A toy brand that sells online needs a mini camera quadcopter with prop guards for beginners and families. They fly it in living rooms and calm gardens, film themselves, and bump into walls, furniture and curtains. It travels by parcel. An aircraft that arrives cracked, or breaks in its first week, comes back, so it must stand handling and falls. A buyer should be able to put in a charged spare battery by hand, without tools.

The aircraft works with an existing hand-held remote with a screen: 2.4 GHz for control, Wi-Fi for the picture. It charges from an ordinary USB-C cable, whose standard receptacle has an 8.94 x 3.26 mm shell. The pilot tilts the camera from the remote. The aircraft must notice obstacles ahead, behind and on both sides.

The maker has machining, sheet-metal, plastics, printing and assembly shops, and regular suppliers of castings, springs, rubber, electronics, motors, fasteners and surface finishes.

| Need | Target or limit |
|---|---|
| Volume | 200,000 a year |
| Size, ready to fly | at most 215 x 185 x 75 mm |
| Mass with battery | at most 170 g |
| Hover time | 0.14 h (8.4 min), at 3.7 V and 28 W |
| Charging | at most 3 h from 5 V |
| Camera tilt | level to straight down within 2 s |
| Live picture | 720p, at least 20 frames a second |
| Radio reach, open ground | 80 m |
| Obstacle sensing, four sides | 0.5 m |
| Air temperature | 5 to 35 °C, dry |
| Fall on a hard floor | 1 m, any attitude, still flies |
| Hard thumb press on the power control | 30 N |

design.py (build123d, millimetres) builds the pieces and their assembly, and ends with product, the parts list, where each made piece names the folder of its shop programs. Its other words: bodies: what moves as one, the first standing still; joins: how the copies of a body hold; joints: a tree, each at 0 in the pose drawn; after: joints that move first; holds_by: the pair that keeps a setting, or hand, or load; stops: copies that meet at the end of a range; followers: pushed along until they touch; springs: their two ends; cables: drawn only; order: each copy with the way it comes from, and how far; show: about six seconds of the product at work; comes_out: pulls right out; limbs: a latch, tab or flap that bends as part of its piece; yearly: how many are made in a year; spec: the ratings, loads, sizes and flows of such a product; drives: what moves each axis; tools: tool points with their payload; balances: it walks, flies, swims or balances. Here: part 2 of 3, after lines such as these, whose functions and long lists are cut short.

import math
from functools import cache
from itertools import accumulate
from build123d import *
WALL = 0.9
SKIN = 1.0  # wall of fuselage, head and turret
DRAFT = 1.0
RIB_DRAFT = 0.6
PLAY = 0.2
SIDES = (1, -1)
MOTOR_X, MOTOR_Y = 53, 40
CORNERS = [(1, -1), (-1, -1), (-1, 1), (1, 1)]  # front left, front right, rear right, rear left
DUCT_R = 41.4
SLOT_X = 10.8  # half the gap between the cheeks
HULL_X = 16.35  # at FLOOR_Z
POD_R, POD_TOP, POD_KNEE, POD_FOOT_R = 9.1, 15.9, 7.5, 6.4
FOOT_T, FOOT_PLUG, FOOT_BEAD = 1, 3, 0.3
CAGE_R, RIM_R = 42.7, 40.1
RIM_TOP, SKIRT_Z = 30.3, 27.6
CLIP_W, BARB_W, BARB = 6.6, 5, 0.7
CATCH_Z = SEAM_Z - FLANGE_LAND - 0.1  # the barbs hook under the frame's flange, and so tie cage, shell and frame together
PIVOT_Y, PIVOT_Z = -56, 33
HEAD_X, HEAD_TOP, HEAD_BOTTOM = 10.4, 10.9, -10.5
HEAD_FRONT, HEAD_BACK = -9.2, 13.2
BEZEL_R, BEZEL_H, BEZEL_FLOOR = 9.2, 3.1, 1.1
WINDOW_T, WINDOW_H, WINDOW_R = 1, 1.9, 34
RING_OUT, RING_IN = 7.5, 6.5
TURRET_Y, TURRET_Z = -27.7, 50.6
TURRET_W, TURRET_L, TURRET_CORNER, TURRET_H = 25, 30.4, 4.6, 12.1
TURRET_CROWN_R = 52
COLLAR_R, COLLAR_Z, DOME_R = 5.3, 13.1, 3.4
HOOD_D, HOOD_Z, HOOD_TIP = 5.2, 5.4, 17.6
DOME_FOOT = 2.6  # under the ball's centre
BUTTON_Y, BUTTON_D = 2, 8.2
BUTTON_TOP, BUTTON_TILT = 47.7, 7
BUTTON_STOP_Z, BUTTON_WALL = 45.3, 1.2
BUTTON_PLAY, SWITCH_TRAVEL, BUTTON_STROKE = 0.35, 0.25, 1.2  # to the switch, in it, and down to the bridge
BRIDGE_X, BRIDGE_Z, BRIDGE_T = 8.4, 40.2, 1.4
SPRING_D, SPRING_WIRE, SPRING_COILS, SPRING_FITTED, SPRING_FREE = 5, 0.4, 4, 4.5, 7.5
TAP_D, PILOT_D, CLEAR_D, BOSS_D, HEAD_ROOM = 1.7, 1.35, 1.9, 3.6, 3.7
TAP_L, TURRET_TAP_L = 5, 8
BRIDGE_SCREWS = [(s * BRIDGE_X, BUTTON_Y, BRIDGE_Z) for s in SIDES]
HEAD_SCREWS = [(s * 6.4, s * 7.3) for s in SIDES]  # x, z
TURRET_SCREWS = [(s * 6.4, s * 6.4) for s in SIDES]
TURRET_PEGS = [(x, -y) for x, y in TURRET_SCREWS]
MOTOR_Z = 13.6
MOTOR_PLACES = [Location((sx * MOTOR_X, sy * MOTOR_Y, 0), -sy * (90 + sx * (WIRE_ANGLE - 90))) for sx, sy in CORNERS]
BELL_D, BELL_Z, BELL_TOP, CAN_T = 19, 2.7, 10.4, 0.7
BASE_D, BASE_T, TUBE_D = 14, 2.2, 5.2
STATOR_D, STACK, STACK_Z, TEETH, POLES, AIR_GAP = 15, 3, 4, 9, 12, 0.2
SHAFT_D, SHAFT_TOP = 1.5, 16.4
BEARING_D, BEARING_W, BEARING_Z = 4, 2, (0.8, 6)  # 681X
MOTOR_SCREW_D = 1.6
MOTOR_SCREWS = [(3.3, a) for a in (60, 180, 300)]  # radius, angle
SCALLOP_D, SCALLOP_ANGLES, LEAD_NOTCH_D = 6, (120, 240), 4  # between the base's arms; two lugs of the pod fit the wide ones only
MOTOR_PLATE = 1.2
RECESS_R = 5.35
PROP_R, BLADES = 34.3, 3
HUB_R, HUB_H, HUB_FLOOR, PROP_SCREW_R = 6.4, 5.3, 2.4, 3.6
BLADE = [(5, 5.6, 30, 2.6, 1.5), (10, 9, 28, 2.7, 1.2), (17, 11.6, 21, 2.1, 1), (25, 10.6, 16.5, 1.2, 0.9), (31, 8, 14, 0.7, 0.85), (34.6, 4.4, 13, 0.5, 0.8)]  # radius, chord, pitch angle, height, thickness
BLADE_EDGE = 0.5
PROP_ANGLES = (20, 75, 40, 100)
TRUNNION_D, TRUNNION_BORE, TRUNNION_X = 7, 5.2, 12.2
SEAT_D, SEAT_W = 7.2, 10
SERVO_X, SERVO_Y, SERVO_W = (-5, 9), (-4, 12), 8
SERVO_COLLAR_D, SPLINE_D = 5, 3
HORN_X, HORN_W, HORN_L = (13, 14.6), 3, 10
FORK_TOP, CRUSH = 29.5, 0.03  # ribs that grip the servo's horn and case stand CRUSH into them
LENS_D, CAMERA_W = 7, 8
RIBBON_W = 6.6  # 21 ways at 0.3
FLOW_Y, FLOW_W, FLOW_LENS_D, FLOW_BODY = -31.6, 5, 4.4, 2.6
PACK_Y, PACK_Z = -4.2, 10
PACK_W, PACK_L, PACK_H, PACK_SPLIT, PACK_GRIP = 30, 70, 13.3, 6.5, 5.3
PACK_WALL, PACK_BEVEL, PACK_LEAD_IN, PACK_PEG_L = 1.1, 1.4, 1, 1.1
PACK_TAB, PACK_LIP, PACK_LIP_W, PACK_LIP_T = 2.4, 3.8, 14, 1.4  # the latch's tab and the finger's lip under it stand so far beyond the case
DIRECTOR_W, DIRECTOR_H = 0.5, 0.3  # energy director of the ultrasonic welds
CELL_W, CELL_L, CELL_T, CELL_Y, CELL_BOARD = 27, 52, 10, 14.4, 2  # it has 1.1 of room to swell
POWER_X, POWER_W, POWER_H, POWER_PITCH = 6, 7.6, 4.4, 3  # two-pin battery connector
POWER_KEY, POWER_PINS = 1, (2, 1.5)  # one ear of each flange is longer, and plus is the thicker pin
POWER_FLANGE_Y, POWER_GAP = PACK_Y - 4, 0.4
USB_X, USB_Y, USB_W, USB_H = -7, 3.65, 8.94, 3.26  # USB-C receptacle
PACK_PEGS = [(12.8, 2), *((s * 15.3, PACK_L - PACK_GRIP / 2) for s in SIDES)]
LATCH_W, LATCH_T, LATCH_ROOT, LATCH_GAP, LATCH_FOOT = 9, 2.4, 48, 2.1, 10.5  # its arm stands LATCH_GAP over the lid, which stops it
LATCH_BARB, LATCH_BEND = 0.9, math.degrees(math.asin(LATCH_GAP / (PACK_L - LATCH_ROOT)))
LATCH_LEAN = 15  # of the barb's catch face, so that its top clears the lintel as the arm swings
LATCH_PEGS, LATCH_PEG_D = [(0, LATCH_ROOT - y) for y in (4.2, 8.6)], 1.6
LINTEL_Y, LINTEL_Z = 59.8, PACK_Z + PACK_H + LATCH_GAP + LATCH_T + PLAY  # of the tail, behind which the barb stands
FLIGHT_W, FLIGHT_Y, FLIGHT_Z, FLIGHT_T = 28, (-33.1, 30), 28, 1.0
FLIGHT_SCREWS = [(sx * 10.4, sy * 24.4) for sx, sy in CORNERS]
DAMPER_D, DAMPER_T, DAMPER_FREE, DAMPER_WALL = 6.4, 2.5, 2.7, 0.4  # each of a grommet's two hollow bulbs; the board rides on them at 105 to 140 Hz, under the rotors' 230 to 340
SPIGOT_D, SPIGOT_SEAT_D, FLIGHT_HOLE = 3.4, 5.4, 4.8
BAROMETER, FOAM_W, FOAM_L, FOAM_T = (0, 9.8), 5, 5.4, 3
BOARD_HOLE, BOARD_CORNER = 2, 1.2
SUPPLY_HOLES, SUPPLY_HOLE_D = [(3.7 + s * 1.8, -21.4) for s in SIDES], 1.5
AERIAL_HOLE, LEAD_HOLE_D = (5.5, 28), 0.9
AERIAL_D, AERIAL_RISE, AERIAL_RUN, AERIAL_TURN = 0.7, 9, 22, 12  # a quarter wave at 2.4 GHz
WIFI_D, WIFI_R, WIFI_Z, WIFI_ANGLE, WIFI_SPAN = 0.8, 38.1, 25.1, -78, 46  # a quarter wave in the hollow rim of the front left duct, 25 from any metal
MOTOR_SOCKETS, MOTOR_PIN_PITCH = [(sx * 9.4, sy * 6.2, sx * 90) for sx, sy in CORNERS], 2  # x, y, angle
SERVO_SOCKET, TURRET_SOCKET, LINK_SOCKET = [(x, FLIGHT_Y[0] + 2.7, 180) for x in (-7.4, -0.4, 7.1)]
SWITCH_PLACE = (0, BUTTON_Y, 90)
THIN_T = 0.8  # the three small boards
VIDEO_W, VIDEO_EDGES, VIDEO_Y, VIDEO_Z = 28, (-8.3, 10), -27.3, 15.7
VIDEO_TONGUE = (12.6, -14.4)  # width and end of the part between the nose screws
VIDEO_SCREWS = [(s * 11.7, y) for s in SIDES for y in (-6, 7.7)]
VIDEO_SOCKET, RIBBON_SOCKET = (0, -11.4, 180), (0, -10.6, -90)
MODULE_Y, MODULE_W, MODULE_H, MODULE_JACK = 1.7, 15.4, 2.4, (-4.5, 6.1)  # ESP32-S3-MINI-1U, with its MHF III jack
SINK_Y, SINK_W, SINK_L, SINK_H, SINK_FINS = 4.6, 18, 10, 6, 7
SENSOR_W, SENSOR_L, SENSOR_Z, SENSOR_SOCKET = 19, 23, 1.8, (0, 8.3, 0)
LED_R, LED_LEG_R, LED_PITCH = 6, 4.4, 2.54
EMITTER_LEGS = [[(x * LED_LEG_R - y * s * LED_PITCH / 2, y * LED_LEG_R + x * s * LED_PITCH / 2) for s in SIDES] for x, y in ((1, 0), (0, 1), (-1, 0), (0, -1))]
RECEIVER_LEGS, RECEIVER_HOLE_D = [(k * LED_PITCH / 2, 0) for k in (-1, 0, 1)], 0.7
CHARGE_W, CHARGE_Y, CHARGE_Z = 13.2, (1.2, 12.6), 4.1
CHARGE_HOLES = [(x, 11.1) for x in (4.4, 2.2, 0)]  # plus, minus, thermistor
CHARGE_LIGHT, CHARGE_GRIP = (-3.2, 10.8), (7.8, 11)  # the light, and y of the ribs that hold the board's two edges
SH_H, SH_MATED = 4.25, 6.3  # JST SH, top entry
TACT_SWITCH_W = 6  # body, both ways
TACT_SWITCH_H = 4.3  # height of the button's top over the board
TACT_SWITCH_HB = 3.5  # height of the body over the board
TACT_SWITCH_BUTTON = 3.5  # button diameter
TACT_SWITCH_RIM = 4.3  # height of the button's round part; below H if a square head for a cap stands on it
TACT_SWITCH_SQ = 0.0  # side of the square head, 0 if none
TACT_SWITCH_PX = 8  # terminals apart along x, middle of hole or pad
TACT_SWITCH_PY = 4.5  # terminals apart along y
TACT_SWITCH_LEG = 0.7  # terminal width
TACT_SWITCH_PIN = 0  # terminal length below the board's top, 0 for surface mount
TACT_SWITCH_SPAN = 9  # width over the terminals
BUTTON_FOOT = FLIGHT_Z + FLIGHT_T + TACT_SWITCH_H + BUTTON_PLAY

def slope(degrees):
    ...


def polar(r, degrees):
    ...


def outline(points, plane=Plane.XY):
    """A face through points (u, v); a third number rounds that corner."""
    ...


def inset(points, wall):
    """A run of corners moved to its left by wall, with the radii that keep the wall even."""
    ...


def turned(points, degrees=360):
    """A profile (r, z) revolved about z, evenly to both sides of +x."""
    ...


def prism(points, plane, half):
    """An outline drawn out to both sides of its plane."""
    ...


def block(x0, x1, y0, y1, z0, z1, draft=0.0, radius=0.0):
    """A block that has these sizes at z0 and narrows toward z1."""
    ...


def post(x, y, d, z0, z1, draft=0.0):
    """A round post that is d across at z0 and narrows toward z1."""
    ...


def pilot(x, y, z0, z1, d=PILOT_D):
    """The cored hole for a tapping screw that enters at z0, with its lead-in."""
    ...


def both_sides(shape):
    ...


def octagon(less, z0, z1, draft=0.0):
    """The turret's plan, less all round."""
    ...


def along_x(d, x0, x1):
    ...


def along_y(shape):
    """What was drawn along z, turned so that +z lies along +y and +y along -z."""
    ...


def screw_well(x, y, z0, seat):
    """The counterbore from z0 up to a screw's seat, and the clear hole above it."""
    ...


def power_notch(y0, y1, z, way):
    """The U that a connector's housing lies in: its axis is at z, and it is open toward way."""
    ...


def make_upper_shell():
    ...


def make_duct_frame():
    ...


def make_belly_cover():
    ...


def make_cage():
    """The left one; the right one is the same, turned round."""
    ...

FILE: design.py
def clip_window():
    """The notch in the cage's rim through which the mould reaches a barb."""
    with BuildPart() as window:
        add(turned([(RIM_R - 1, CATCH_Z), (DUCT_R + 0.28, CATCH_Z), (DUCT_R + 0.38, RIM_TOP + 0.5), (RIM_R - 1.2, RIM_TOP + 0.5)], 14))
        add(block(35, 50, -BARB_W / 2, BARB_W / 2, CATCH_Z - 0.1, RIM_TOP + 1, -DRAFT), mode=Mode.INTERSECT)
    return window.part


def make_foot():
    """A hollow plug in the well of the motor's screws; its bead is drawn as moulded, and the well squeezes it."""
    top, r = FOOT_T + FOOT_PLUG, RECESS_R + 0.05
    bead = [(r, top - 2.2), (r + FOOT_BEAD, top - 1.7), (r + FOOT_BEAD, top - 1.3), (r - 0.3, top)]
    return turned([(0, 0), (POD_FOOT_R - 0.1, 0, 0.4), (POD_FOOT_R - 0.1, FOOT_T), (r, FOOT_T), *bead, (r - 1.1, top), (r - 1.2, FOOT_T), (0, FOOT_T)])


def blade_edges(spin):
    """For each section of a blade along +x: its radius, thickness, and (y, z) of trailing edge, middle and leading edge."""
    for r, chord, pitch, z, thick in BLADE:
        y, rise = polar(chord / 2, pitch)
        yield r, thick, (-spin * y, z - rise), (0, z + 0.03 * chord), (spin * y, z + rise)


def propeller(spin):
    sections = []
    for r, thick, *line in blade_edges(spin):
        upper, lower = ([(y, z + s * t / 2) for (y, z), t in zip(line, (BLADE_EDGE, thick, BLADE_EDGE))] for s in SIDES)
        with BuildSketch(Plane.YZ.offset(r)) as section:
            with BuildLine():
                Spline(*upper)
                Line(upper[2], lower[2])
                Spline(*lower[::-1])
                Line(lower[0], upper[0])
            make_face()
        sections.append(section.sketch)
    with BuildPart() as blade:
        loft(sections)
        Cylinder(PROP_R, 4 * HUB_H, rotation=(0, 0, 180), mode=Mode.INTERSECT)
    with BuildPart() as pockets:
        add(post(0, 0, 2 * (HUB_R - 1), -0.1, HUB_H - 1, DRAFT))
        add(block(-8, 8, -2.7, 2.7, -1, HUB_H, -DRAFT), mode=Mode.SUBTRACT)
    with BuildPart() as prop:
        add(turned([(SHAFT_D / 2 + 0.3, 0), (HUB_R, 0), (HUB_R - 0.06, HUB_H, 0.8), (SHAFT_D / 2 + 0.08, HUB_H), (SHAFT_D / 2 + 0.03, 0.3)]).rotate(Axis.Z, 90))
        add([blade.part.rotate(Axis.Z, 90 + k * 360 / BLADES) for k in range(BLADES)])
        add(pockets.part, mode=Mode.SUBTRACT)
        add([post(s * PROP_SCREW_R, 0, 3.4, HUB_FLOOR, HUB_H + 0.1, -DRAFT) for s in SIDES], mode=Mode.SUBTRACT)
        add([post(s * PROP_SCREW_R, 0, MOTOR_SCREW_D + 0.2, -0.1, HUB_H) for s in SIDES], mode=Mode.SUBTRACT)
    return prop.part


def make_propeller_cw():
    return propeller(-1)


def make_propeller_ccw():
    return propeller(1)


def head_box(y, wall=0.0):
    """The head's section, drawn from the seam at its pivot to y."""
    return along_y(block(wall - HEAD_X, HEAD_X - wall, wall - HEAD_TOP, -HEAD_BOTTOM - wall, 0, y, 1.2, 1.8 - wall))


def trunnions(side):
    """The halves of both trunnions and their thrust collars that lie on this side of the seam."""
    with BuildPart() as halves:
        add(both_sides(along_x(TRUNNION_D, HEAD_X - 0.8, TRUNNION_X)))
        chamfer([e for e in halves.edges().filter_by(GeomType.CIRCLE) if abs(e.arc_center.X) > TRUNNION_X - 0.1], 0.3)
        add(both_sides(along_x(SEAT_W - 0.8, HEAD_X - 0.8, SLOT_X - 0.15)))
        add(block(-20, 20, 0, side * 10, -10, 10), mode=Mode.INTERSECT)
    return halves.part


def head_crown(wall=0.0):
    """The shallow cone that takes the corners off the head's face."""
    return along_y(turned([(0, HEAD_FRONT + wall), (BEZEL_R + 0.4, HEAD_FRONT + wall), (17, HEAD_FRONT + 2.2 + wall), (17, 1), (0, 1)]).rotate(Axis.Z, 20))


def head_tongues():
    """Ribs in the two corners that have no screw; their tips stand past the seam and locate the rear half."""
    def rib(wall, s, plane):
        inner, root = wall - SKIN, HEAD_FRONT + SKIN + 0.1
        points = [(0.4, root), (0.4, 0), (-0.05, 0), (-0.08, 0.8), (-0.5, 1.4), (-1, 1.4), (-1.1, 0), (-1.2, root)]
        return prism([(s * (inner + u), y) for u, y in points], plane, 0.4)

    sides = [rib(HEAD_X, -s, Plane.XY.offset(s * 7)) for s in SIDES]
    return sides + [rib(abs(z), s, Plane((-s * 6.8, 0, 0), (0, 0, 1), (-1, 0, 0))) for s, z in zip(SIDES, (HEAD_TOP, HEAD_BOTTOM))]


def ribbon_slot(more=0.0):
    """Where the camera's ribbon leaves the head, in the seam underneath."""
    half = RIBBON_W / 2 + 0.3 + more
    return along_y(block(-half, half, -HEAD_BOTTOM - SKIN - 0.3, -HEAD_BOTTOM + 1, 0.1, -0.6 - more, 3))


@cache
def make_head_front():
    inner = HEAD_FRONT + SKIN
    with BuildPart() as room:
        add(head_box(HEAD_FRONT, SKIN))
        add(head_crown(SKIN), mode=Mode.INTERSECT)
        add([along_y(post(x, -z, BOSS_D, 0, HEAD_FRONT, -RIB_DRAFT)) for x, z in HEAD_SCREWS], mode=Mode.SUBTRACT)
        add([along_y(block(x - 0.5, x + 0.5, -z * 1.1, -z * 1.5, -0.3, HEAD_FRONT, -RIB_DRAFT)) for x, z in HEAD_SCREWS], mode=Mode.SUBTRACT)
        add(along_y(block(CAMERA_W / 2 + 2, CAMERA_W / 2 + 3, -3, 3, SERVO_Y[0] - 0.1, HEAD_FRONT, -RIB_DRAFT)), mode=Mode.SUBTRACT)  # backs the servo
        add(both_sides(along_y(block(CAMERA_W / 2 + 0.1, CAMERA_W / 2 + 1, -2, 2, inner + 1.8, HEAD_FRONT))), mode=Mode.SUBTRACT)  # clock the camera
    with BuildPart() as front:
        add(head_box(HEAD_FRONT - 1))
        add(head_crown(), mode=Mode.INTERSECT)
        add(trunnions(-1))
        add(room.part, mode=Mode.SUBTRACT)
        add(along_x(TRUNNION_BORE, -TRUNNION_X - 1, TRUNNION_X + 1), mode=Mode.SUBTRACT)
        add(along_y(post(0, 0, LENS_D + 0.2, HEAD_FRONT - 0.1, inner + 0.1)), mode=Mode.SUBTRACT)
        add(head_tongues())
        add(ribbon_slot(), mode=Mode.SUBTRACT)
        add([along_y(pilot(x, -z, 0, SKIN - TAP_L - 0.6)) for x, z in HEAD_SCREWS], mode=Mode.SUBTRACT)
        add(along_y(turned([(LENS_D / 2 + 1.2, HEAD_FRONT + 0.1), (LENS_D / 2 + 1.2, HEAD_FRONT - 0.8), (LENS_D / 2 + 0.1, HEAD_FRONT - 0.8), (LENS_D / 2 + 0.1, HEAD_FRONT + 0.1)])))  # spigot for the bezel
    return front.part


def head_rump(wall=0.0):
    """The head's back from the side, cut away so that it swings clear of brow and deck."""
    back = inset([(3, -12.5), (HEAD_BACK + 0.1, -5.2, 2.5), (HEAD_BACK - 0.1, 6.5, 2.5), (10.4, 12.5)], wall)
    return prism([(-1, back[0][1]), *back, (-1, back[-1][1])], Plane.YZ, 15)


@cache
def make_head_rear():
    with BuildPart() as room:
        add(head_box(HEAD_BACK + 1, SKIN))
        add(head_rump(SKIN), mode=Mode.INTERSECT)
        add([along_y(post(x, -z, HEAD_ROOM + 2 * WALL, 0, HEAD_BACK + 1, -RIB_DRAFT)) for x, z in HEAD_SCREWS], mode=Mode.SUBTRACT)
        grip = SERVO_W / 2 - CRUSH + (SERVO_Y[1] - 4) * slope(RIB_DRAFT)  # their draft wedges the servo
        ribs = [(x - 0.5, x + 0.5, s * grip, s * 11) for s in SIDES for x in (-s * 6.4, s * 0.5)]
        ribs += [(SERVO_X[0] - 1.2, SERVO_X[0] - 0.2, -2.2, -11)]
        add([along_y(block(*rib, 4, HEAD_BACK + 1, -RIB_DRAFT)) for rib in ribs], mode=Mode.SUBTRACT)  # the servo's pocket
    with BuildPart() as rear:
        add(head_box(HEAD_BACK + 1))
        add(head_rump(), mode=Mode.INTERSECT)
        add(trunnions(1))
        add(room.part, mode=Mode.SUBTRACT)
        add(along_x(TRUNNION_BORE, -TRUNNION_X - 1, TRUNNION_X + 1), mode=Mode.SUBTRACT)
        add([screw_well(x, z, -HEAD_BACK - 1, -SKIN).rotate(Axis.X, 90) for x, z in HEAD_SCREWS], mode=Mode.SUBTRACT)
    return rear.part


def make_bezel():
    """Along z, from the head's face."""
    bore = LENS_D / 2 + 1.3
    with BuildPart() as bezel:
        add(turned([(bore + 0.3, 0), (BEZEL_R, 0), (BEZEL_R - 0.1, BEZEL_H - 0.4), (BEZEL_R - 0.5, BEZEL_H), (RING_OUT + 0.4, BEZEL_H), (RING_OUT + 0.12, BEZEL_H - 0.3), (RING_OUT + 0.12, BEZEL_FLOOR), (bore, BEZEL_FLOOR), (bore, 0.3)]))
    return bezel.part


def make_window():
    """A dome of even thickness, so that it leaves the camera's focus alone."""
    def rim(r, radius):
        return r, WINDOW_H - WINDOW_R + math.sqrt(radius**2 - r**2)

    outer, inner = rim(RING_IN - 0.1, WINDOW_R), rim(RING_IN - 0.8, WINDOW_R - WINDOW_T)
    with BuildPart() as window:
        with BuildSketch(Plane.XZ):
            with BuildLine():
                RadiusArc((0, WINDOW_H), outer, WINDOW_R)
                Polyline(outer, (outer[0], WINDOW_T), (RING_OUT - 0.05, WINDOW_T), (RING_OUT - 0.05, 0), (RING_IN - 0.4, 0), inner)
                RadiusArc(inner, (0, WINDOW_H - WINDOW_T), WINDOW_T - WINDOW_R)
                Line((0, WINDOW_H - WINDOW_T), (0, WINDOW_H))
            make_face()
        revolve(axis=Axis.Z)
    return window.part


def make_lens_ring():
    with BuildPart() as ring:
        add(turned([(RING_IN, 0), (RING_OUT, 0), (RING_OUT, 1.1, 0.3), (RING_IN, 1.1, 0.3)]))
    return ring.part


def turret_body(wall=0.0):
    with BuildPart() as body:
        add(octagon(wall, -wall, TURRET_H + 1, 1.2))
        with Locations((0, 0, TURRET_H - TURRET_CROWN_R)):
            Sphere(TURRET_CROWN_R - wall, rotation=(90, -90, 0), mode=Mode.INTERSECT)
    return body.part


def four_ways(shape):
    return [shape.rotate(Axis.Z, 90 * k) for k in range(4)]


@cache
def make_turret_cap():
    with BuildPart() as room:
        add(turret_body(SKIN))
        add([post(x, y, BOSS_D, SENSOR_Z + THIN_T, TURRET_H, -RIB_DRAFT) for x, y in TURRET_SCREWS], mode=Mode.SUBTRACT)
        add(post(0, 0, 2 * COLLAR_R + 0.4, COLLAR_Z - DOME_FOOT - 0.8, TURRET_H), mode=Mode.SUBTRACT)  # keeps the emitters' light from the dome
        add(post(0, 0, 2 * COLLAR_R - 1.6, COLLAR_Z - DOME_FOOT - 1, COLLAR_Z - DOME_FOOT + SKIN))  # seat of the dome's flange
    with BuildPart() as cap:
        add(turret_body())
        add(turned([(0, TURRET_H - 0.6), (COLLAR_R + 0.4, TURRET_H - 0.6), (DOME_R + 0.8, COLLAR_Z), (0, COLLAR_Z)]))
        add(room.part, mode=Mode.SUBTRACT)
        add(post(0, 0, 2 * DOME_R + PLAY, TURRET_H - 2, COLLAR_Z + 0.1), mode=Mode.SUBTRACT)
        add(four_ways(along_x(HOOD_D + PLAY, TURRET_W / 2 - 2, HOOD_TIP).moved(Location((0, 0, HOOD_Z)))), mode=Mode.SUBTRACT)
        add([pilot(x, y, SENSOR_Z + THIN_T, TURRET_TAP_L - SKIN + 0.6) for x, y in TURRET_SCREWS], mode=Mode.SUBTRACT)
    return cap.part


def make_turret_base():
    with BuildPart() as base:
        add(octagon(SKIN + 0.15, 0, SKIN))
        add(block(-4.2, 4.2, -12, SENSOR_SOCKET[1] + 3.4, -1, 2, radius=1), mode=Mode.SUBTRACT)
        add(block(-9.4, 9.4, -3.6, 3.6, -1, 2, radius=1), mode=Mode.SUBTRACT)
        add([post(x, y, BOSS_D + 0.2, 0, SENSOR_Z) for x, y in TURRET_SCREWS])
        add([post(x, y, CLEAR_D - PLAY, -SKIN, SENSOR_Z) for x, y in TURRET_PEGS])  # keys into the roof, and props under the board
        chamfer(base.edges().group_by(Axis.Z)[0], 0.3)
        add([post(x, y, CLEAR_D, -1, 3) for x, y in TURRET_SCREWS], mode=Mode.SUBTRACT)
    return base.part


def make_turret_dome():
    """About the centre of its ball."""
    inner, foot = DOME_R - SKIN, -DOME_FOOT
    with BuildPart() as dome:
        with BuildSketch(Plane.XZ):
            with BuildLine():
                RadiusArc((0, DOME_R), (DOME_R, 0), DOME_R)
                Polyline((DOME_R, 0), (DOME_R, foot + SKIN), (COLLAR_R - 1, foot + SKIN), (COLLAR_R - 1, foot), (inner + 0.05, foot), (inner, 0))
                RadiusArc((inner, 0), (0, inner), -inner)
                Line((0, inner), (0, DOME_R))
            make_face()
        revolve(axis=Axis.Z)
    return dome.part


def make_emitter_hood():
    """Along z, from the emitter's flange."""
    length, r = HOOD_TIP - LED_R - 1, HOOD_D / 2
    with BuildPart() as hood:
        add(turned([(r - 0.85, 0), (r, 0), (r - 0.1, length, 0.3), (0, length), (0, length - SKIN), (r - 1.08, length - SKIN), (r - 0.95, 0.3)]))
    return hood.part


def make_power_button():
    """From the foot of its stem."""
    top, stop, spring_seat = (z - BUTTON_FOOT for z in (BUTTON_TOP, BUTTON_STOP_Z, BRIDGE_Z + BRIDGE_T + SPRING_FITTED))
    roof = Plane((0, 0, top), z_dir=(0, slope(BUTTON_TILT), 1))
    with BuildPart() as room:
        add(post(0, 0, BUTTON_D - 2 * BUTTON_WALL, stop - 2, spring_seat, DRAFT))
        add(post(0, 0, 2, 0, top, -RIB_DRAFT), mode=Mode.SUBTRACT)
    with BuildPart() as button:
        add(post(0, 0, BUTTON_D, stop, top + 1, DRAFT))
        split(bisect_by=roof, keep=Keep.BOTTOM)
        chamfer(button.faces().sort_by(Axis.Z)[-1].edges(), 0.25)
        add(post(0, 0, BUTTON_D + 2.6, stop - BUTTON_WALL, stop))
        add(block(-0.7, 0.7, 4.5, 7, stop - 2, stop + 0.1), mode=Mode.SUBTRACT)
        add(room.part, mode=Mode.SUBTRACT)
        add(post(0, 0, 2, 0, stop, -RIB_DRAFT))
    return button.part


def make_button_bridge():
    """Guides the button's stem and seats its spring; the ring takes a thumb's force off the switch."""
    with BuildPart() as bridge:
        with BuildSketch():
            SlotOverall(2 * BRIDGE_X + BOSS_D + 2.4, BUTTON_D + 0.8)
            Circle(1.3, mode=Mode.SUBTRACT)
            with GridLocations(2 * BRIDGE_X, 0, 2, 1):
                Circle(CLEAR_D / 2, mode=Mode.SUBTRACT)
        extrude(amount=BRIDGE_T)
        with BuildSketch(Plane.XY.offset(BRIDGE_T)):
            Circle(BUTTON_D / 2)
            Circle(BUTTON_D / 2 - BUTTON_WALL, mode=Mode.SUBTRACT)
        extrude(amount=BUTTON_STOP_Z - BUTTON_WALL - BUTTON_STROKE - BRIDGE_Z - BRIDGE_T)
    return bridge.part


def make_button_spring():
    with BuildPart() as spring:
        with BuildSketch():
            Circle(SPRING_D / 2)
            Circle(SPRING_D / 2 - SPRING_WIRE, mode=Mode.SUBTRACT)
        extrude(amount=SPRING_FITTED)
    return spring.part


def pack_half(way):
    """The plain tray (-1) or lid (1) of the battery, with the openings and ribs that both have."""
    end = PACK_H if way > 0 else 0

    def shape(wall):
        x, z = PACK_W / 2 - wall, end - way * wall
        bevel, nose = PACK_BEVEL - 0.6 * wall, PACK_LEAD_IN - 0.6 * wall
        with BuildPart() as body:
            add(block(-x, x, wall, PACK_L - wall, PACK_SPLIT, z, DRAFT, 1.8 - wall))
            corner = [(x + 1, z - way * (bevel + 1)), (x - bevel - 1, z + way), (x + 1, z + way)]
            add(both_sides(prism(corner, Plane.XZ, 2 * PACK_L)), mode=Mode.SUBTRACT)
            add(prism([(wall - 1, z - way * (nose + 1)), (wall + nose + 1, z + way), (wall - 1, z + way)], Plane.YZ, PACK_W), mode=Mode.SUBTRACT)
        return body.part

    with BuildPart() as room:
        add(shape(PACK_WALL))
        add(block(0.3, PACK_W / 2, PACK_WALL + 1.1, 3.6, PACK_SPLIT, end, -RIB_DRAFT), mode=Mode.SUBTRACT)  # behind the socket's flange
        add(block(POWER_X + 5.2, PACK_W / 2, 0, 3.6, PACK_SPLIT, end, -RIB_DRAFT), mode=Mode.SUBTRACT)
        add(block(-PACK_W / 2, USB_X - CHARGE_W / 2 + 0.9, *CHARGE_GRIP, PACK_SPLIT if way > 0 else CHARGE_Z, end, -RIB_DRAFT), mode=Mode.SUBTRACT)
        if way < 0:  # between board and cell; its high part takes the push of the USB plug
            add(block(-PACK_W / 2, PACK_W / 2, CHARGE_Y[1] + PLAY, CHARGE_Y[1] + 1.3, CHARGE_Z + THIN_T, end, -RIB_DRAFT), mode=Mode.SUBTRACT)
    with BuildPart() as half:
        add(shape(0))
        add(both_sides(block(PACK_W / 2 - 1.5, HULL_X, PACK_L - PACK_GRIP, PACK_L - 0.1, PACK_SPLIT, end - way * 2.4, DRAFT)))  # grips, which stop it at the tail
        add(room.part, mode=Mode.SUBTRACT)
        add(power_notch(-1, 4.6, PACK_SPLIT, -way), mode=Mode.SUBTRACT)
        with BuildSketch(Plane.XZ):
            with Locations((USB_X, PACK_SPLIT)):
                RectangleRounded(USB_W + 0.4, USB_H + 0.3, 1.4)
        extrude(amount=-PACK_WALL - 0.3, mode=Mode.SUBTRACT)
    return half.part


def along_seam(points):
    """A section (out from the wall's inner face, z) drawn along the pack's two sides and its tail."""
    y0, y1 = 2.2, PACK_L - 2.2
    side = prism([(PACK_W / 2 - PACK_WALL + u, z) for u, z in points], Plane.XZ.offset(-(y0 + y1) / 2), (y1 - y0) / 2)
    return [*both_sides(side), prism([(PACK_L - PACK_WALL + u, z) for u, z in points], Plane.YZ, PACK_W / 2 - y0)]


def director(u, z):
    """The section of a ridge that hangs from z, and melts in the weld."""
    return [(u + DIRECTOR_W / 2, z), (u, z - DIRECTOR_H), (u - DIRECTOR_W / 2, z)]


def make_battery_tray():
    right, stop = USB_X + CHARGE_W / 2, CHARGE_Y[1] + PLAY
    under, tip = PACK_SPLIT - PACK_LIP_T, PACK_L + PACK_LIP
    ribs = [point for y in (tip - 2.6, tip - 1) for point in ((y, under), (y + 0.3, under - 0.6), (y + 0.7, under - 0.6), (y + 0.95, under))]
    with BuildPart() as tray:
        add(pack_half(-1))
        add(block(right - 0.8, right + 1.2, *CHARGE_GRIP, PACK_WALL - 0.2, CHARGE_Z, RIB_DRAFT))
        add(block(right + 0.15, right + 1.1, CHARGE_GRIP[0] + 0.1, CHARGE_GRIP[1] - 0.1, CHARGE_Z - 0.1, CHARGE_Z + THIN_T))
        add(block(USB_X - 2, USB_X + 2, PACK_WALL - 0.3, CHARGE_Y[0] + 0.8, PACK_WALL - 0.1, CHARGE_Z, RIB_DRAFT))
        add(block(1.4 - PACK_W / 2, right, stop + 0.02, stop + 1.05, CHARGE_Z, CHARGE_Z + THIN_T + 2, RIB_DRAFT))
        add(prism([(PACK_L - 0.4, PACK_SPLIT), (PACK_L - 0.4, under), *ribs, (tip, PACK_SPLIT)], Plane.YZ, PACK_LIP_W / 2))  # ribbed lip for the finger
        add([post(x, y, 1 + PLAY, PACK_SPLIT + 0.1, PACK_SPLIT - PACK_PEG_L - 0.3) for x, y in PACK_PEGS], mode=Mode.SUBTRACT)
    return tray.part

def make_battery_lid():
    left, right, board_top = USB_X - CHARGE_W / 2, USB_X + CHARGE_W / 2, CHARGE_Z + THIN_T + 0.05
    with BuildPart() as lid:
        add(pack_half(1))
        add([post(x, y, 1, PACK_SPLIT, PACK_SPLIT - PACK_PEG_L, 4) for x, y in PACK_PEGS])
        add(along_seam(director(PACK_WALL / 2, PACK_SPLIT)))
        add(block(left - 0.4, left + 0.9, *CHARGE_GRIP, PACK_SPLIT, board_top, RIB_DRAFT))  # these two hold the charge board down
        add(block(right - 0.9, right + 0.4, *CHARGE_GRIP, board_top, PACK_H - PACK_WALL + 0.2, -RIB_DRAFT))
        add([post(x, y, LATCH_PEG_D + PLAY, PACK_H - PACK_WALL - 0.1, PACK_H + 0.1) for x, y in LATCH_PEGS], mode=Mode.SUBTRACT)
        add(post(USB_X + CHARGE_LIGHT[0], CHARGE_LIGHT[1], 1.2, PACK_H - PACK_WALL - 0.1, PACK_H + 0.1), mode=Mode.SUBTRACT)
    return lid.part


def latch_underside():
    """y, z from the lid's top: foot, knee and arm."""
    return [(LATCH_ROOT - LATCH_FOOT, 0), (LATCH_ROOT - LATCH_GAP, 0), (LATCH_ROOT, LATCH_GAP), (PACK_L + PACK_TAB, LATCH_GAP)]


def make_battery_latch():
    """A springy arm on the lid, with a barb and, outside the tail, a tab with two ridges for the thumb."""
    under = latch_underside()
    end, top, catch = under[-1][0], LATCH_GAP + LATCH_T, LINTEL_Y - PACK_Y - PLAY
    peak = top + PLAY + LATCH_BARB
    ridges = [(end, top - 0.2), (end - 0.7, top + 0.5), (end - 1.2, top + 0.5), (end - 1.6, top), (end - 2.6, top), (end - 3, top + 0.5), (end - 3.6, top + 0.5), (end - 4, top)]
    crest = catch - (peak - top) * math.tan(math.radians(LATCH_LEAN))
    barb = [(catch, top), (crest, peak), (crest - 0.6, peak), (crest - 3, top)]
    with BuildPart() as latch:
        add(prism([*under, *ridges, *barb, *inset(under, LATCH_T)[-2::-1]], Plane.YZ, LATCH_W))
        add(block(-LATCH_W / 2, LATCH_W / 2, 0, end, -1, peak + 1, radius=3.5), mode=Mode.INTERSECT)
        add([post(x, y, LATCH_PEG_D, 0.1, -PACK_WALL, 3) for x, y in LATCH_PEGS])
        foot = Plane.XZ.offset(-(under[0][0] + under[1][0]) / 2)
        add([prism(director(s * (LATCH_W / 2 - 1.5), 0), foot, (under[1][0] - under[0][0]) / 2 - 0.5) for s in SIDES])
    return latch.part


def board(x, y0, y1, thick, holes, tongue=None):
    """tongue: width and end of a narrower part ahead of y0."""
    corners = [(x, y0), (x, y1), (-x, y1), (-x, y0)]
    if tongue:
        half, end = tongue[0] / 2, tongue[1]
        corners += [(-half, y0), (-half, end), (half, end), (half, y0)]
    with BuildPart() as plate:
        with BuildSketch():
            add(outline([(*corner, BOARD_CORNER) for corner in corners]))
            for places, d in holes:
                with Locations(*places):
                    Circle(d / 2, mode=Mode.SUBTRACT)
        extrude(amount=thick)
    return plate.part


def make_flight_board():
    return board(FLIGHT_W / 2, *FLIGHT_Y, FLIGHT_T, [(FLIGHT_SCREWS, FLIGHT_HOLE), (SUPPLY_HOLES, SUPPLY_HOLE_D), ([AERIAL_HOLE], LEAD_HOLE_D)])


def make_video_board():
    return board(VIDEO_W / 2, *VIDEO_EDGES, THIN_T, [(VIDEO_SCREWS, BOARD_HOLE)], VIDEO_TONGUE)


def make_turret_board():
    holes = [(TURRET_SCREWS, BOARD_HOLE), (sum(EMITTER_LEGS, []), LEAD_HOLE_D), (RECEIVER_LEGS, RECEIVER_HOLE_D)]
    return board(SENSOR_W / 2, -SENSOR_L / 2, SENSOR_L / 2, THIN_T, holes)


def make_charge_board():
    return board(CHARGE_W / 2, *CHARGE_Y, THIN_T, [(CHARGE_HOLES, LEAD_HOLE_D)])


def make_motor_base():
    with BuildPart() as base:
        with BuildSketch():
            Circle(BASE_D / 2)
            with Locations(*[polar(BASE_D / 2, angle) for angle in SCALLOP_ANGLES]):
                Circle(SCALLOP_D / 2, mode=Mode.SUBTRACT)
            with Locations((BASE_D / 2, 0)):
                Circle(LEAD_NOTCH_D / 2, mode=Mode.SUBTRACT)  # the leads leave here
        extrude(amount=BASE_T)
        add(post(0, 0, TUBE_D, 0, BEARING_Z[1] + BEARING_W))
        add([post(0, 0, BEARING_D, 0, BEARING_Z[0] + BEARING_W), post(0, 0, BEARING_D, BEARING_Z[1], BELL_TOP), post(0, 0, BEARING_D - 0.7, 0, BELL_TOP)], mode=Mode.SUBTRACT)
        add([post(*polar(r, a), MOTOR_SCREW_D, 0, BASE_T) for r, a in MOTOR_SCREWS], mode=Mode.SUBTRACT)
    return base.part


def make_motor_stator():
    with BuildPart() as stator:
        with BuildSketch(Plane.XY.offset(STACK_Z)):
            Circle(STATOR_D / 2)
            Circle(STATOR_D / 2 - 0.7, mode=Mode.SUBTRACT)
            with PolarLocations(STATOR_D / 2, TEETH, 180 / TEETH):
                Rectangle(2, 1.1, mode=Mode.SUBTRACT)
            with PolarLocations(5, TEETH):
                Rectangle(4, 1.1)
            Circle(TUBE_D / 2 + 0.9)
            Circle(TUBE_D / 2, mode=Mode.SUBTRACT)
        extrude(amount=STACK)
    return stator.part


def make_motor_windings():
    with BuildPart() as coil:
        with BuildSketch(Plane.YZ.offset(3.9)):
            with Locations((0, STACK_Z + STACK / 2)):
                RectangleRounded(2.6, STACK + 1.8, 1.1)
                Rectangle(1.1, STACK, mode=Mode.SUBTRACT)
        extrude(amount=2.7)
    with BuildPart() as windings:
        with PolarLocations(0, TEETH):
            add(coil.part)
        add(turned([(4.2, STACK_Z - 1.2), (5.2, STACK_Z - 1.2), (5.2, STACK_Z - 0.6), (4.2, STACK_Z - 0.6)]))  # the wires from coil to coil
    return windings.part


def make_motor_bell():
    under = BELL_TOP - 1.8
    boss = BEARING_Z[1] + BEARING_W + 0.05
    with BuildPart() as bell:
        add(turned([(BELL_D / 2 - CAN_T, BELL_Z), (BELL_D / 2, BELL_Z), (BELL_D / 2, BELL_TOP - 0.3), (BELL_D / 2 - 0.3, BELL_TOP), (SHAFT_D / 2, BELL_TOP), (SHAFT_D / 2, boss), (1.1, boss), (1.6, under), (BELL_D / 2 - CAN_T, under)]))
        with BuildSketch(Plane.XY.offset(under)):
            Circle(8)
            Circle(5, mode=Mode.SUBTRACT)
            Rectangle(BELL_D, 4, mode=Mode.SUBTRACT)
            Rectangle(2.4, BELL_D, mode=Mode.SUBTRACT)
        extrude(amount=2, mode=Mode.SUBTRACT)  # four air windows
        add([post(s * PROP_SCREW_R, 0, MOTOR_SCREW_D, under, BELL_TOP) for s in SIDES], mode=Mode.SUBTRACT)
    return bell.part


def make_motor_magnets():
    with BuildPart() as magnets:
        with BuildSketch(Plane.XY.offset(STACK_Z - 0.4)):
            Circle(BELL_D / 2 - CAN_T)
            Circle(STATOR_D / 2 + AIR_GAP, mode=Mode.SUBTRACT)
            with PolarLocations(STATOR_D / 2, POLES):
                Rectangle(2.2, 0.8, mode=Mode.SUBTRACT)
        extrude(amount=STACK + 0.8)
    return magnets.part


def make_motor_shaft():
    r, groove = SHAFT_D / 2, BEARING_Z[0] - 0.05
    return turned([(0, 0.1), (r, 0.1), (r, groove - 0.3), (0.5, groove - 0.3), (0.5, groove), (r, groove), (r, SHAFT_TOP - 0.2), (r - 0.2, SHAFT_TOP), (0, SHAFT_TOP)])


def make_motor_clip():
    with BuildPart() as clip:
        with BuildSketch(Plane.XY.offset(BEARING_Z[0] - 0.33)):
            Circle(1.3)
            Circle(0.5, mode=Mode.SUBTRACT)
            with Locations((1, 0)):
                Rectangle(1.6, 0.8, mode=Mode.SUBTRACT)
        extrude(amount=0.26)
    return clip.part


def make_motor_bearing():
    side = [(SHAFT_D / 2 + 0.01, 0), (1.1, 0), (1.1, 0.15), (1.7, 0.15), (1.7, 0), (BEARING_D / 2, 0)]  # inner ring, shield, outer ring
    return turned([*side, *[(r, BEARING_W - z) for r, z in side[::-1]]])


def make_servo_case():
    with BuildPart() as case:
        add(block(*SERVO_X, *SERVO_Y, -SERVO_W / 2, SERVO_W / 2))
        fillet(case.edges().filter_by(Axis.X), 0.6)
        add(along_x(SERVO_COLLAR_D, SERVO_X[1], TRUNNION_X))
        add(along_x(SPLINE_D + 0.06, SERVO_X[1] - 3, TRUNNION_X), mode=Mode.SUBTRACT)
        add(along_x(SPLINE_D + 2.1, SERVO_X[1] - 3, SERVO_X[1] - 1.9), mode=Mode.SUBTRACT)
    return case.part


def spline():
    with BuildPart() as teeth:
        with BuildSketch(Plane.YZ.offset(TRUNNION_X + 0.3)):
            Polygon(*[polar(SPLINE_D / 2 - 0.25 * (k % 2), k * 15) for k in range(24)], align=None)
        extrude(amount=HORN_X[1] - TRUNNION_X - 0.3)
    return teeth.part


def make_servo_output():
    with BuildPart() as output:
        add(along_x(SPLINE_D + 2, SERVO_X[1] - 2.95, SERVO_X[1] - 1.95))  # the last gear
        add(along_x(SPLINE_D, SERVO_X[1] - 2, TRUNNION_X + 0.3))
        add(spline())
    return output.part


def make_servo_horn():
    with BuildPart() as horn:
        add(along_x(SERVO_COLLAR_D, TRUNNION_X + 0.3, HORN_X[1]))
        add(prism([(-HORN_W / 2, 0), (-HORN_W / 2, -HORN_L - 1, 1), (HORN_W / 2, -HORN_L - 1, 1), (HORN_W / 2, 0)], Plane.YZ.offset(sum(HORN_X) / 2), (HORN_X[1] - HORN_X[0]) / 2))
        add(spline(), mode=Mode.SUBTRACT)
    return horn.part


def camera(width, lens_d, body_h, lens_h):
    """A sensor board, its holder and its lens, looking along +z from the holder's shoulder."""
    with BuildPart() as module:
        add(block(-width / 2, width / 2, -width / 2, width / 2, -body_h, 0, radius=0.5))
        add(block(-width / 2 - 0.8, width / 2 + 0.8, -width / 2 - 0.8, width / 2 + 0.8, -body_h - 0.7, -body_h))
        add(turned([(0, 0), (lens_d / 2, 0), (lens_d / 2, lens_h), (lens_d / 2 - 0.8, lens_h), (lens_d / 5, lens_h - 0.5), (0, lens_h - 0.2)]))
    return module.part


def make_front_camera():
    return camera(CAMERA_W, LENS_D, 2.6, 1.9)


def make_flow_camera():
    return camera(FLOW_W, FLOW_LENS_D, FLOW_BODY, 1.3)


def make_cell():
    with BuildPart() as cell:
        with BuildSketch(Plane.XZ.offset(-CELL_BOARD)):
            RectangleRounded(CELL_W, CELL_T, 1)
        extrude(amount=-CELL_L)
        add(block(-CELL_W / 2 + 1.5, CELL_W / 2 - 1.5, 0, CELL_BOARD, -3, 4))  # its protection board, under tape
    return cell.part


def power_flange(y0, y1):
    return block(-POWER_W / 2 - 1 - POWER_KEY, POWER_W / 2 + 1, y0, y1, -POWER_H / 2, POWER_H / 2)


def make_battery_plug():
    """From its mating face, pins toward +y."""
    flange = POWER_FLANGE_Y - PACK_Y + POWER_GAP
    with BuildPart() as plug:
        add(block(-POWER_W / 2, POWER_W / 2, flange - 2.2, 0, -POWER_H / 2, POWER_H / 2))
        add(power_flange(flange - 1, flange + 1))
        for s, d in zip(SIDES, POWER_PINS):
            add(along_y(turned([(0, 0), (d / 2, 0), (d / 2, 3.7), (d / 2 - 0.3, 4), (0, 4)])).moved(Location((s * POWER_PITCH / 2, 0, 0))))
    return plug.part


def make_battery_socket():
    with BuildPart() as socket:
        add(block(-POWER_W / 2, POWER_W / 2, 0, 7, -POWER_H / 2, POWER_H / 2))
        add(power_flange(PACK_WALL + 0.05, PACK_WALL + 1))
        add([along_y(pilot(s * POWER_PITCH / 2, 0, 0, 4.5, d + 0.1)) for s, d in zip(SIDES, POWER_PINS)], mode=Mode.SUBTRACT)
    return socket.part


def make_usb_socket():
    """USB-C, mouth toward -y."""
    with BuildPart() as socket:
        with BuildSketch(Plane.XZ.offset(3.45)):
            with Locations((0, USB_H / 2)):
                RectangleRounded(USB_W, USB_H, 1.3)
        extrude(amount=-6.2)
        with BuildSketch(Plane.XZ.offset(3.45)):
            with Locations((0, USB_H / 2)):
                RectangleRounded(8.34, 2.56, 1.1)
                Rectangle(6.69, 0.7, mode=Mode.SUBTRACT)
        extrude(amount=-5.4, mode=Mode.SUBTRACT)
        add(block(-3.2, 3.2, 2.7, 3.5, 0, 0.4))
    return socket.part


def make_motor_socket():
    """Molex Pico-Lock 2.0, three ways, mouth toward -y."""
    with BuildPart() as socket:
        add(block(-5, 5, -4.1, 2.9, 0, 2))
        add([block(k * MOTOR_PIN_PITCH - 0.3, k * MOTOR_PIN_PITCH + 0.3, 2.9, 3.8, 0, 0.3) for k in (-1, 0, 1)])
        add([block(-3.8, 3.8, -4.1, 1.6, 0.3, 1.7), block(-0.5, 1.9, -4.1, 1.6, 1.7, 2)], mode=Mode.SUBTRACT)
    return socket.part


def make_motor_plug():
    with BuildPart() as plug:
        add([block(-3.75, 3.75, -4.6, 1.6, 0.3, 1.65), block(-0.45, 1.85, -4.6, 1.6, 1.6, 2)])  # with its key
    return plug.part


def sh_socket(ways):
    """JST SH, top entry."""
    with BuildPart() as socket:
        add(block(-ways / 2 - 1, ways / 2 + 1, -1, 1.9, 0, SH_H))
        add([block(k - ways / 2 + 0.4, k - ways / 2 + 0.6, -1.7, -1, 0, 0.2) for k in range(ways)])
        add([block(-ways / 2 - 0.3, ways / 2 + 0.3, -0.5, 1.4, 1.3, SH_H), block(-ways / 2 - 0.7, ways / 2 + 0.7, 0.8, 1.4, 1.3, SH_H)], mode=Mode.SUBTRACT)
    return socket.part


def sh_plug(ways):
    with BuildPart() as plug:
        add([block(-ways / 2 - 0.25, ways / 2 + 0.25, -0.45, 1.35, 1.3, SH_H + 0.1), block(-ways / 2 - 0.65, ways / 2 + 0.65, 0.85, 1.35, 1.3, SH_H + 0.1)])  # with its keys
        add(block(-ways / 2 - 1, ways / 2 + 1, -0.9, 1.8, SH_H + 0.05, SH_MATED))
    return plug.part


def make_ribbon_socket():
    """Hirose FH26, 21 ways, mouth toward -x, with its latch shut."""
    with BuildPart() as socket:
        add(block(-1.9, 1.35, -3.9, 3.9, 0, 1))
        add(block(-1.9, 0.6, -RIBBON_W / 2 - 0.05, RIBBON_W / 2 + 0.05, 0.3, 0.7), mode=Mode.SUBTRACT)
    return socket.part


def make_wifi_module():
    half, (x, y) = MODULE_W / 2, MODULE_JACK
    with BuildPart() as module:
        add(block(-half + 0.4, half - 0.4, -half + 0.4, half - 0.4, THIN_T, MODULE_H))  # its shield
        add(block(-half, x + 2.2, y - 2.2, half, THIN_T, MODULE_H), mode=Mode.SUBTRACT)
        add(block(-half, half, -half, half, 0, THIN_T))
        add(post(x, y, 1.4, THIN_T, THIN_T + 0.9))
    return module.part


def make_aerial_plug():
    """MHF III, from the foot of its jack; the lead leaves toward -x."""
    with BuildPart() as plug:
        add([post(0, 0, 2, 0.1, 1.4), block(-2.8, 0, -0.6, 0.6, 0.4, 1.4)])
        add(post(0, 0, 1.4, 0, 0.9), mode=Mode.SUBTRACT)
    return plug.part


def make_heat_sink():
    """From its taped face; the fins run fore and aft."""
    fin = 0.7
    with BuildPart() as sink:
        with BuildSketch(Plane.XZ):
            Rectangle(SINK_W, 1, align=(Align.CENTER, Align.MIN))
            with GridLocations((SINK_W - fin) / (SINK_FINS - 1), 0, SINK_FINS, 1):
                Rectangle(fin, SINK_H, align=(Align.CENTER, Align.MIN))
        extrude(amount=SINK_L / 2, both=True)
    return sink.part


def make_barometer_foam():
    """As it lies pressed over the sensor."""
    with BuildPart() as foam:
        add(block(-FOAM_W / 2, FOAM_W / 2, -FOAM_L / 2, FOAM_L / 2, 0, FOAM_T))
        add(block(-1.4, 1.4, -1.4, 1.4, 0, 1.1), mode=Mode.SUBTRACT)
    return foam.part


def make_tact_switch_body():
    side, pin = TACT_SWITCH_W / 2, TACT_SWITCH_PX / 2
    leg = [(side - 0.3, 1), (side - 0.3, 1.3), (side + 0.7, 1.3), (side + 0.7, 0.3), (TACT_SWITCH_SPAN / 2, 0.3), (TACT_SWITCH_SPAN / 2, 0), (side + 0.4, 0), (side + 0.4, 1)]
    if TACT_SWITCH_PIN:  # kinked, so that it holds in the board until it is soldered
        leg = [(side - 0.3, 1), (side - 0.3, 1.3), (pin + 0.15, 1.3), (pin + 0.15, 0), (TACT_SWITCH_SPAN / 2, -1), (pin + 0.15, -2), (pin + 0.1, -TACT_SWITCH_PIN),
               (pin - 0.1, -TACT_SWITCH_PIN), (pin - 0.15, -2), (TACT_SWITCH_SPAN / 2 - 0.3, -1), (pin - 0.15, 0), (pin - 0.15, 1)]
    with BuildPart() as body:
        with Locations((0, 0, (TACT_SWITCH_HB - 0.4) / 2)):
            Box(TACT_SWITCH_W, TACT_SWITCH_W, TACT_SWITCH_HB - 0.4)
        with Locations((0, 0, TACT_SWITCH_HB - 0.2)):
            Box(TACT_SWITCH_W - 0.3, TACT_SWITCH_W - 0.3, 0.4)  # the steel cover
        with Locations(*[(s * 0.38 * TACT_SWITCH_W, t * 0.38 * TACT_SWITCH_W, TACT_SWITCH_HB + 0.1) for s in (-1, 1) for t in (-1, 1)]):
            Cylinder(0.07 * TACT_SWITCH_W, 0.2)  # the pegs that rivet it on
        with Locations((0, 0, TACT_SWITCH_HB)):
            Cylinder(TACT_SWITCH_BUTTON / 2 + 0.1, 2.6, mode=Mode.SUBTRACT)
        for y in (-TACT_SWITCH_PY / 2, TACT_SWITCH_PY / 2):
            with BuildSketch(Plane.XZ.offset(y)):
                with BuildLine():
                    Polyline(*leg, close=True)
                make_face()
                mirror(about=Plane.YZ)
            extrude(amount=TACT_SWITCH_LEG / 2, both=True)
    return body.part


def make_tact_switch_button():
    with BuildPart() as button:
        with Locations((0, 0, TACT_SWITCH_HB - 0.8)):
            Cylinder(TACT_SWITCH_BUTTON / 2, TACT_SWITCH_RIM - TACT_SWITCH_HB + 0.8, align=(Align.CENTER, Align.CENTER, Align.MIN))
        chamfer(button.faces().sort_by(Axis.Z)[-1].edges(), 0.15)
        if TACT_SWITCH_SQ:
            with Locations((0, 0, (TACT_SWITCH_RIM + TACT_SWITCH_H) / 2)):
                Box(TACT_SWITCH_SQ, TACT_SWITCH_SQ, TACT_SWITCH_H - TACT_SWITCH_RIM)  # a cap presses onto it
    return button.part


def led_body():
    """A 3 mm lamp along +z from under its flange."""
    return turned([(0, 0), (1.9, 0), (1.9, 1), (1.47, 1), (1.45, 5, 1.4), (0, 5)])


def make_emitter():
    """Looking along +x, on legs bent down through the turret's board; z = 0 is the board's top."""
    z = HOOD_Z - SENSOR_Z - THIN_T
    leg = [(LED_R + 0.1, z + 0.25), (LED_LEG_R - 0.25, z + 0.25, 0.8), (LED_LEG_R - 0.25, -1.4), (LED_LEG_R + 0.25, -1.4), (LED_LEG_R + 0.25, z - 0.25, 0.3), (LED_R + 0.1, z - 0.25)]
    with BuildPart() as emitter:
        add(led_body().rotate(Axis.Y, 90).moved(Location((LED_R, 0, z))))
        add([prism(leg, Plane.XZ.offset(s * LED_PITCH / 2), 0.25) for s in SIDES])
    return emitter.part


def make_receiver():
    z = COLLAR_Z - SENSOR_Z - THIN_T - 3
    with BuildPart() as receiver:
        add(led_body().moved(Location((0, 0, z))))
        add([block(x - 0.2, x + 0.2, -0.2, 0.2, -1.4, z + 0.1) for x, _ in RECEIVER_LEGS])
    return receiver.part


def make_receiver_sleeve():
    """Black foam round the receiver, as squeezed between board and dome."""
    height, r = COLLAR_Z - DOME_FOOT - SENSOR_Z - THIN_T, LED_LEG_R - 0.4
    return turned([(1.9, 0), (r, 0), (r, height), (1.9, height)])


def make_radio_aerial():
    """From the flight board's top; it bends aft under the roof."""
    with BuildPart() as aerial:
        with BuildLine() as wire:
            FilletPolyline((0, 0, -FLIGHT_T - 0.3), (0, 0, AERIAL_RISE), (0, AERIAL_RUN, AERIAL_RISE - 3), radius=2.5)
        with BuildSketch(Plane.XY.offset(-FLIGHT_T - 0.3)):
            Circle(AERIAL_D / 2)
        sweep(path=wire.line)
    return aerial.part


def make_wifi_aerial():
    """The unscreened tip of its coaxial lead, as it lies in the duct's rim, about the motor's axis."""
    with BuildPart() as aerial:
        with BuildSketch(Plane.XZ.rotated((0, 0, -WIFI_SPAN / 2))):
            with Locations((WIFI_R, 0)):
                Circle(WIFI_D / 2)
        revolve(axis=Axis.Z, revolution_arc=WIFI_SPAN)
    return aerial.part


def make_damper():
    """From the middle of the board, at its free height: a neck that lines the hole, clear of the spigot, between two hollow bulbs whose ends grip the spigot."""
    face, neck, bulb, bore = FLIGHT_T / 2, FLIGHT_HOLE / 2, DAMPER_D / 2, SPIGOT_D / 2
    end = face + DAMPER_FREE
    outside = [(neck, face), (bulb, face, 0.5), (bulb, end - 0.8, 0.6), (bore + 0.6, end - 0.35), (bore + 0.55, end)]
    inside = [(bore, end), (bore, end - 0.3 - DAMPER_WALL), (bore + 0.4, end - 0.3 - DAMPER_WALL), (bulb - DAMPER_WALL, end - 0.7 - DAMPER_WALL), (bulb - DAMPER_WALL, face + DAMPER_WALL), (neck - DAMPER_WALL, face + DAMPER_WALL)]
    half = outside + inside
    return turned([*half, *[(r, -z, *radius) for r, z, *radius in half[::-1]]])


def screw(d, length, point):
    """Pan head with a cross recess, shank toward -z."""
    with BuildPart() as body:
        add(turned([(0, -length), (d / 2 - point[0], -length), (d / 2, point[1] - length), (d / 2, 0), (1.6, 0), (1.6, 0.6), (1, 1.3), (0, 1.3)]))
        slot = prism([(-0.9, 1.4), (-0.3, 0.4), (0.3, 0.4), (0.9, 1.4)], Plane.XZ, 0.2)
        add([slot, slot.rotate(Axis.Z, 90)], mode=Mode.SUBTRACT)
    return body.part


def make_tapping_screw(length=TAP_L):
    return screw(TAP_D, length, (0.7, 1.35))


def make_washer_screw():
    with BuildPart() as body:
        add(make_tapping_screw())
        add(post(0, 0, SPIGOT_SEAT_D, 0, 0.35))
    return body.part


def make_machine_screw(length):
    return screw(MOTOR_SCREW_D, length, (0.2, 0.2))


def on_board(x, y, angle, z, under=False):
    """Where a part stands on a board whose face is at z."""
    return Location((x, y, z), angle) * Rot(0, 180 * under, 0)


UPWARD = Rot(180, 0, 0)  # a screw driven from below
AHEAD = Rot(90, 0, 0)  # +z toward the nose
MOTORS = [Pos(0, 0, MOTOR_Z) * place for place in MOTOR_PLACES]
ROTORS = [Location((sx * MOTOR_X, sy * MOTOR_Y, MOTOR_Z), angle) for (sx, sy), angle in zip(CORNERS, PROP_ANGLES)]
PIVOT = Pos(0, PIVOT_Y, PIVOT_Z)
FACE = PIVOT * Pos(0, HEAD_FRONT, 0) * AHEAD
TURRET = Pos(0, TURRET_Y, TURRET_Z)
PACK = Pos(0, PACK_Y, PACK_Z)
VIDEO = Pos(0, VIDEO_Y, VIDEO_Z)
FLIGHT_TOP = FLIGHT_Z + FLIGHT_T
MOTOR_PORTS = [on_board(*socket, FLIGHT_TOP) for socket in MOTOR_SOCKETS]
THREE_WAY_PORTS = [on_board(*SERVO_SOCKET, FLIGHT_TOP), on_board(*TURRET_SOCKET, FLIGHT_TOP), TURRET * on_board(*SENSOR_SOCKET, SENSOR_Z, True)]
FOUR_WAY_PORTS = [on_board(*LINK_SOCKET, FLIGHT_TOP), VIDEO * on_board(*VIDEO_SOCKET, THIN_T)]
RIBBON_PORT = VIDEO * on_board(*RIBBON_SOCKET, 0, True)
MODULE = VIDEO * Pos(0, MODULE_Y, THIN_T)
JACK = MODULE * Pos(*MODULE_JACK, THIN_T)
WIFI = Location((MOTOR_X, -MOTOR_Y, WIFI_Z), WIFI_ANGLE)

if __name__ == "__main__":
    cage, foot, damper, hood, emitter = make_cage(), make_foot(), make_damper(), make_emitter_hood(), make_emitter()
    clockwise, anticlockwise = make_propeller_cw(), make_propeller_ccw()
    base, stator, windings, bearing = make_motor_base(), make_motor_stator(), make_motor_windings(), make_motor_bearing()
    bell, magnets, shaft, clip = make_motor_bell(), make_motor_magnets(), make_motor_shaft(), make_motor_clip()
    motor_socket, motor_plug = make_motor_socket(), make_motor_plug()
    socket_3, plug_3, socket_4, plug_4 = sh_socket(3), sh_plug(3), sh_socket(4), sh_plug(4)
    tapper, long_tapper = make_tapping_screw(), make_tapping_screw(TURRET_TAP_L)
    motor_screw, prop_screw, washer_screw = make_machine_screw(3), make_machine_screw(4), make_washer_screw()
    assembly = Compound(children=[
        Pos(0, 0, 0) * make_duct_frame(),  # Duct frame-1
        Pos(0, 0, 0) * make_upper_shell(),  # Upper shell-1
        Pos(0, 0, 0) * make_belly_cover(),  # Belly cover-1
        *[Rot(0, 0, angle) * cage for angle in (0, 180)],  # Cage
        *[place * foot for place in MOTOR_PLACES],  # Foot
        *[place * base for place in MOTORS],  # Motor base
        *[place * stator for place in MOTORS],  # Motor stator
        *[place * windings for place in MOTORS],  # Motor windings
        *[place * Pos(0, 0, z) * bearing for place in MOTORS for z in BEARING_Z],  # Motor bearing
        *[place * bell for place in ROTORS],  # Motor bell
        *[place * magnets for place in ROTORS],  # Motor magnets
        *[place * shaft for place in ROTORS],  # Motor shaft
        *[place * clip for place in ROTORS],  # Motor clip
        *[place * Pos(*polar(r, a), -MOTOR_PLATE) * UPWARD * motor_screw for place in MOTORS for r, a in MOTOR_SCREWS],  # Motor screw
        *[place * Pos(0, 0, BELL_TOP) * clockwise for place in ROTORS[0::2]],  # Propeller CW
        *[place * Pos(0, 0, BELL_TOP) * anticlockwise for place in ROTORS[1::2]],  # Propeller CCW
        *[place * Pos(s * PROP_SCREW_R, 0, BELL_TOP + HUB_FLOOR) * prop_screw for place in ROTORS for s in SIDES],  # Propeller screw
        PIVOT * make_head_front(),  # Head front-1
        PIVOT * make_head_rear(),  # Head rear-1
        FACE * make_bezel(),  # Bezel-1
        FACE * Pos(0, 0, BEZEL_FLOOR) * make_window(),  # Window-1
        FACE * Pos(0, 0, BEZEL_FLOOR + WINDOW_T) * make_lens_ring(),  # Lens ring-1
        FACE * Pos(0, 0, -SKIN) * make_front_camera(),  # Front camera-1
        PIVOT * make_servo_case(),  # Servo case-1
        PIVOT * make_servo_output(),  # Servo output-1
        PIVOT * make_servo_horn(),  # Servo horn-1
        *[PIVOT * Pos(x, SKIN, z) * Rot(-90, 0, 0) * tapper for x, z in HEAD_SCREWS],  # Head screw
        TURRET * make_turret_cap(),  # Turret cap-1
        TURRET * make_turret_base(),  # Turret base-1
        TURRET * Pos(0, 0, COLLAR_Z) * make_turret_dome(),  # Turret dome-1
        TURRET * Pos(0, 0, SENSOR_Z) * make_turret_board(),  # Turret board-1
        TURRET * Pos(0, 0, SENSOR_Z + THIN_T) * make_receiver(),  # Infrared receiver-1
        TURRET * Pos(0, 0, SENSOR_Z + THIN_T) * make_receiver_sleeve(),  # Receiver sleeve-1
        *[TURRET * Location((0, 0, SENSOR_Z + THIN_T), 90 * k) * emitter for k in range(4)],  # Infrared emitter
        *[TURRET * Rot(0, 0, 90 * k) * Pos(LED_R + 1, 0, HOOD_Z) * Rot(0, 90, 0) * hood for k in range(4)],  # Emitter hood
        *[TURRET * Pos(x, y, -SKIN) * UPWARD * long_tapper for x, y in TURRET_SCREWS],  # Turret screw
        Pos(0, 0, FLIGHT_Z) * make_flight_board(),  # Flight board-1
        *[Pos(x, y, FLIGHT_Z + FLIGHT_T / 2) * damper for x, y in FLIGHT_SCREWS],  # Damper
        *[Pos(x, y, FLIGHT_TOP + DAMPER_T) * washer_screw for x, y in FLIGHT_SCREWS],  # Damper screw
        on_board(*AERIAL_HOLE, AERIAL_TURN, FLIGHT_TOP) * make_radio_aerial(),  # Radio aerial-1
        Pos(*BAROMETER, FLIGHT_TOP) * make_barometer_foam(),  # Barometer foam-1
        WIFI * make_wifi_aerial(),  # Wi-Fi aerial-1
        on_board(*SWITCH_PLACE, FLIGHT_TOP) * make_tact_switch_body(),  # Switch body-1
        on_board(*SWITCH_PLACE, FLIGHT_TOP) * make_tact_switch_button(),  # Switch plunger-1
        Pos(0, BUTTON_Y, BUTTON_FOOT) * make_power_button(),  # Power button-1
        Pos(0, BUTTON_Y, BRIDGE_Z + BRIDGE_T) * make_button_spring(),  # Button spring-1
        Pos(0, BUTTON_Y, BRIDGE_Z) * make_button_bridge(),  # Button bridge-1
        *[Pos(*place) * UPWARD * tapper for place in BRIDGE_SCREWS],  # Bridge screw
        *[place * motor_socket for place in MOTOR_PORTS],  # Motor socket
        *[place * motor_plug for place in MOTOR_PORTS],  # Motor plug
        *[place * socket_3 for place in THREE_WAY_PORTS],  # Three-way socket
        *[place * plug_3 for place in THREE_WAY_PORTS],  # Three-way plug
        *[place * socket_4 for place in FOUR_WAY_PORTS],  # Four-way socket
        *[place * plug_4 for place in FOUR_WAY_PORTS],  # Four-way plug
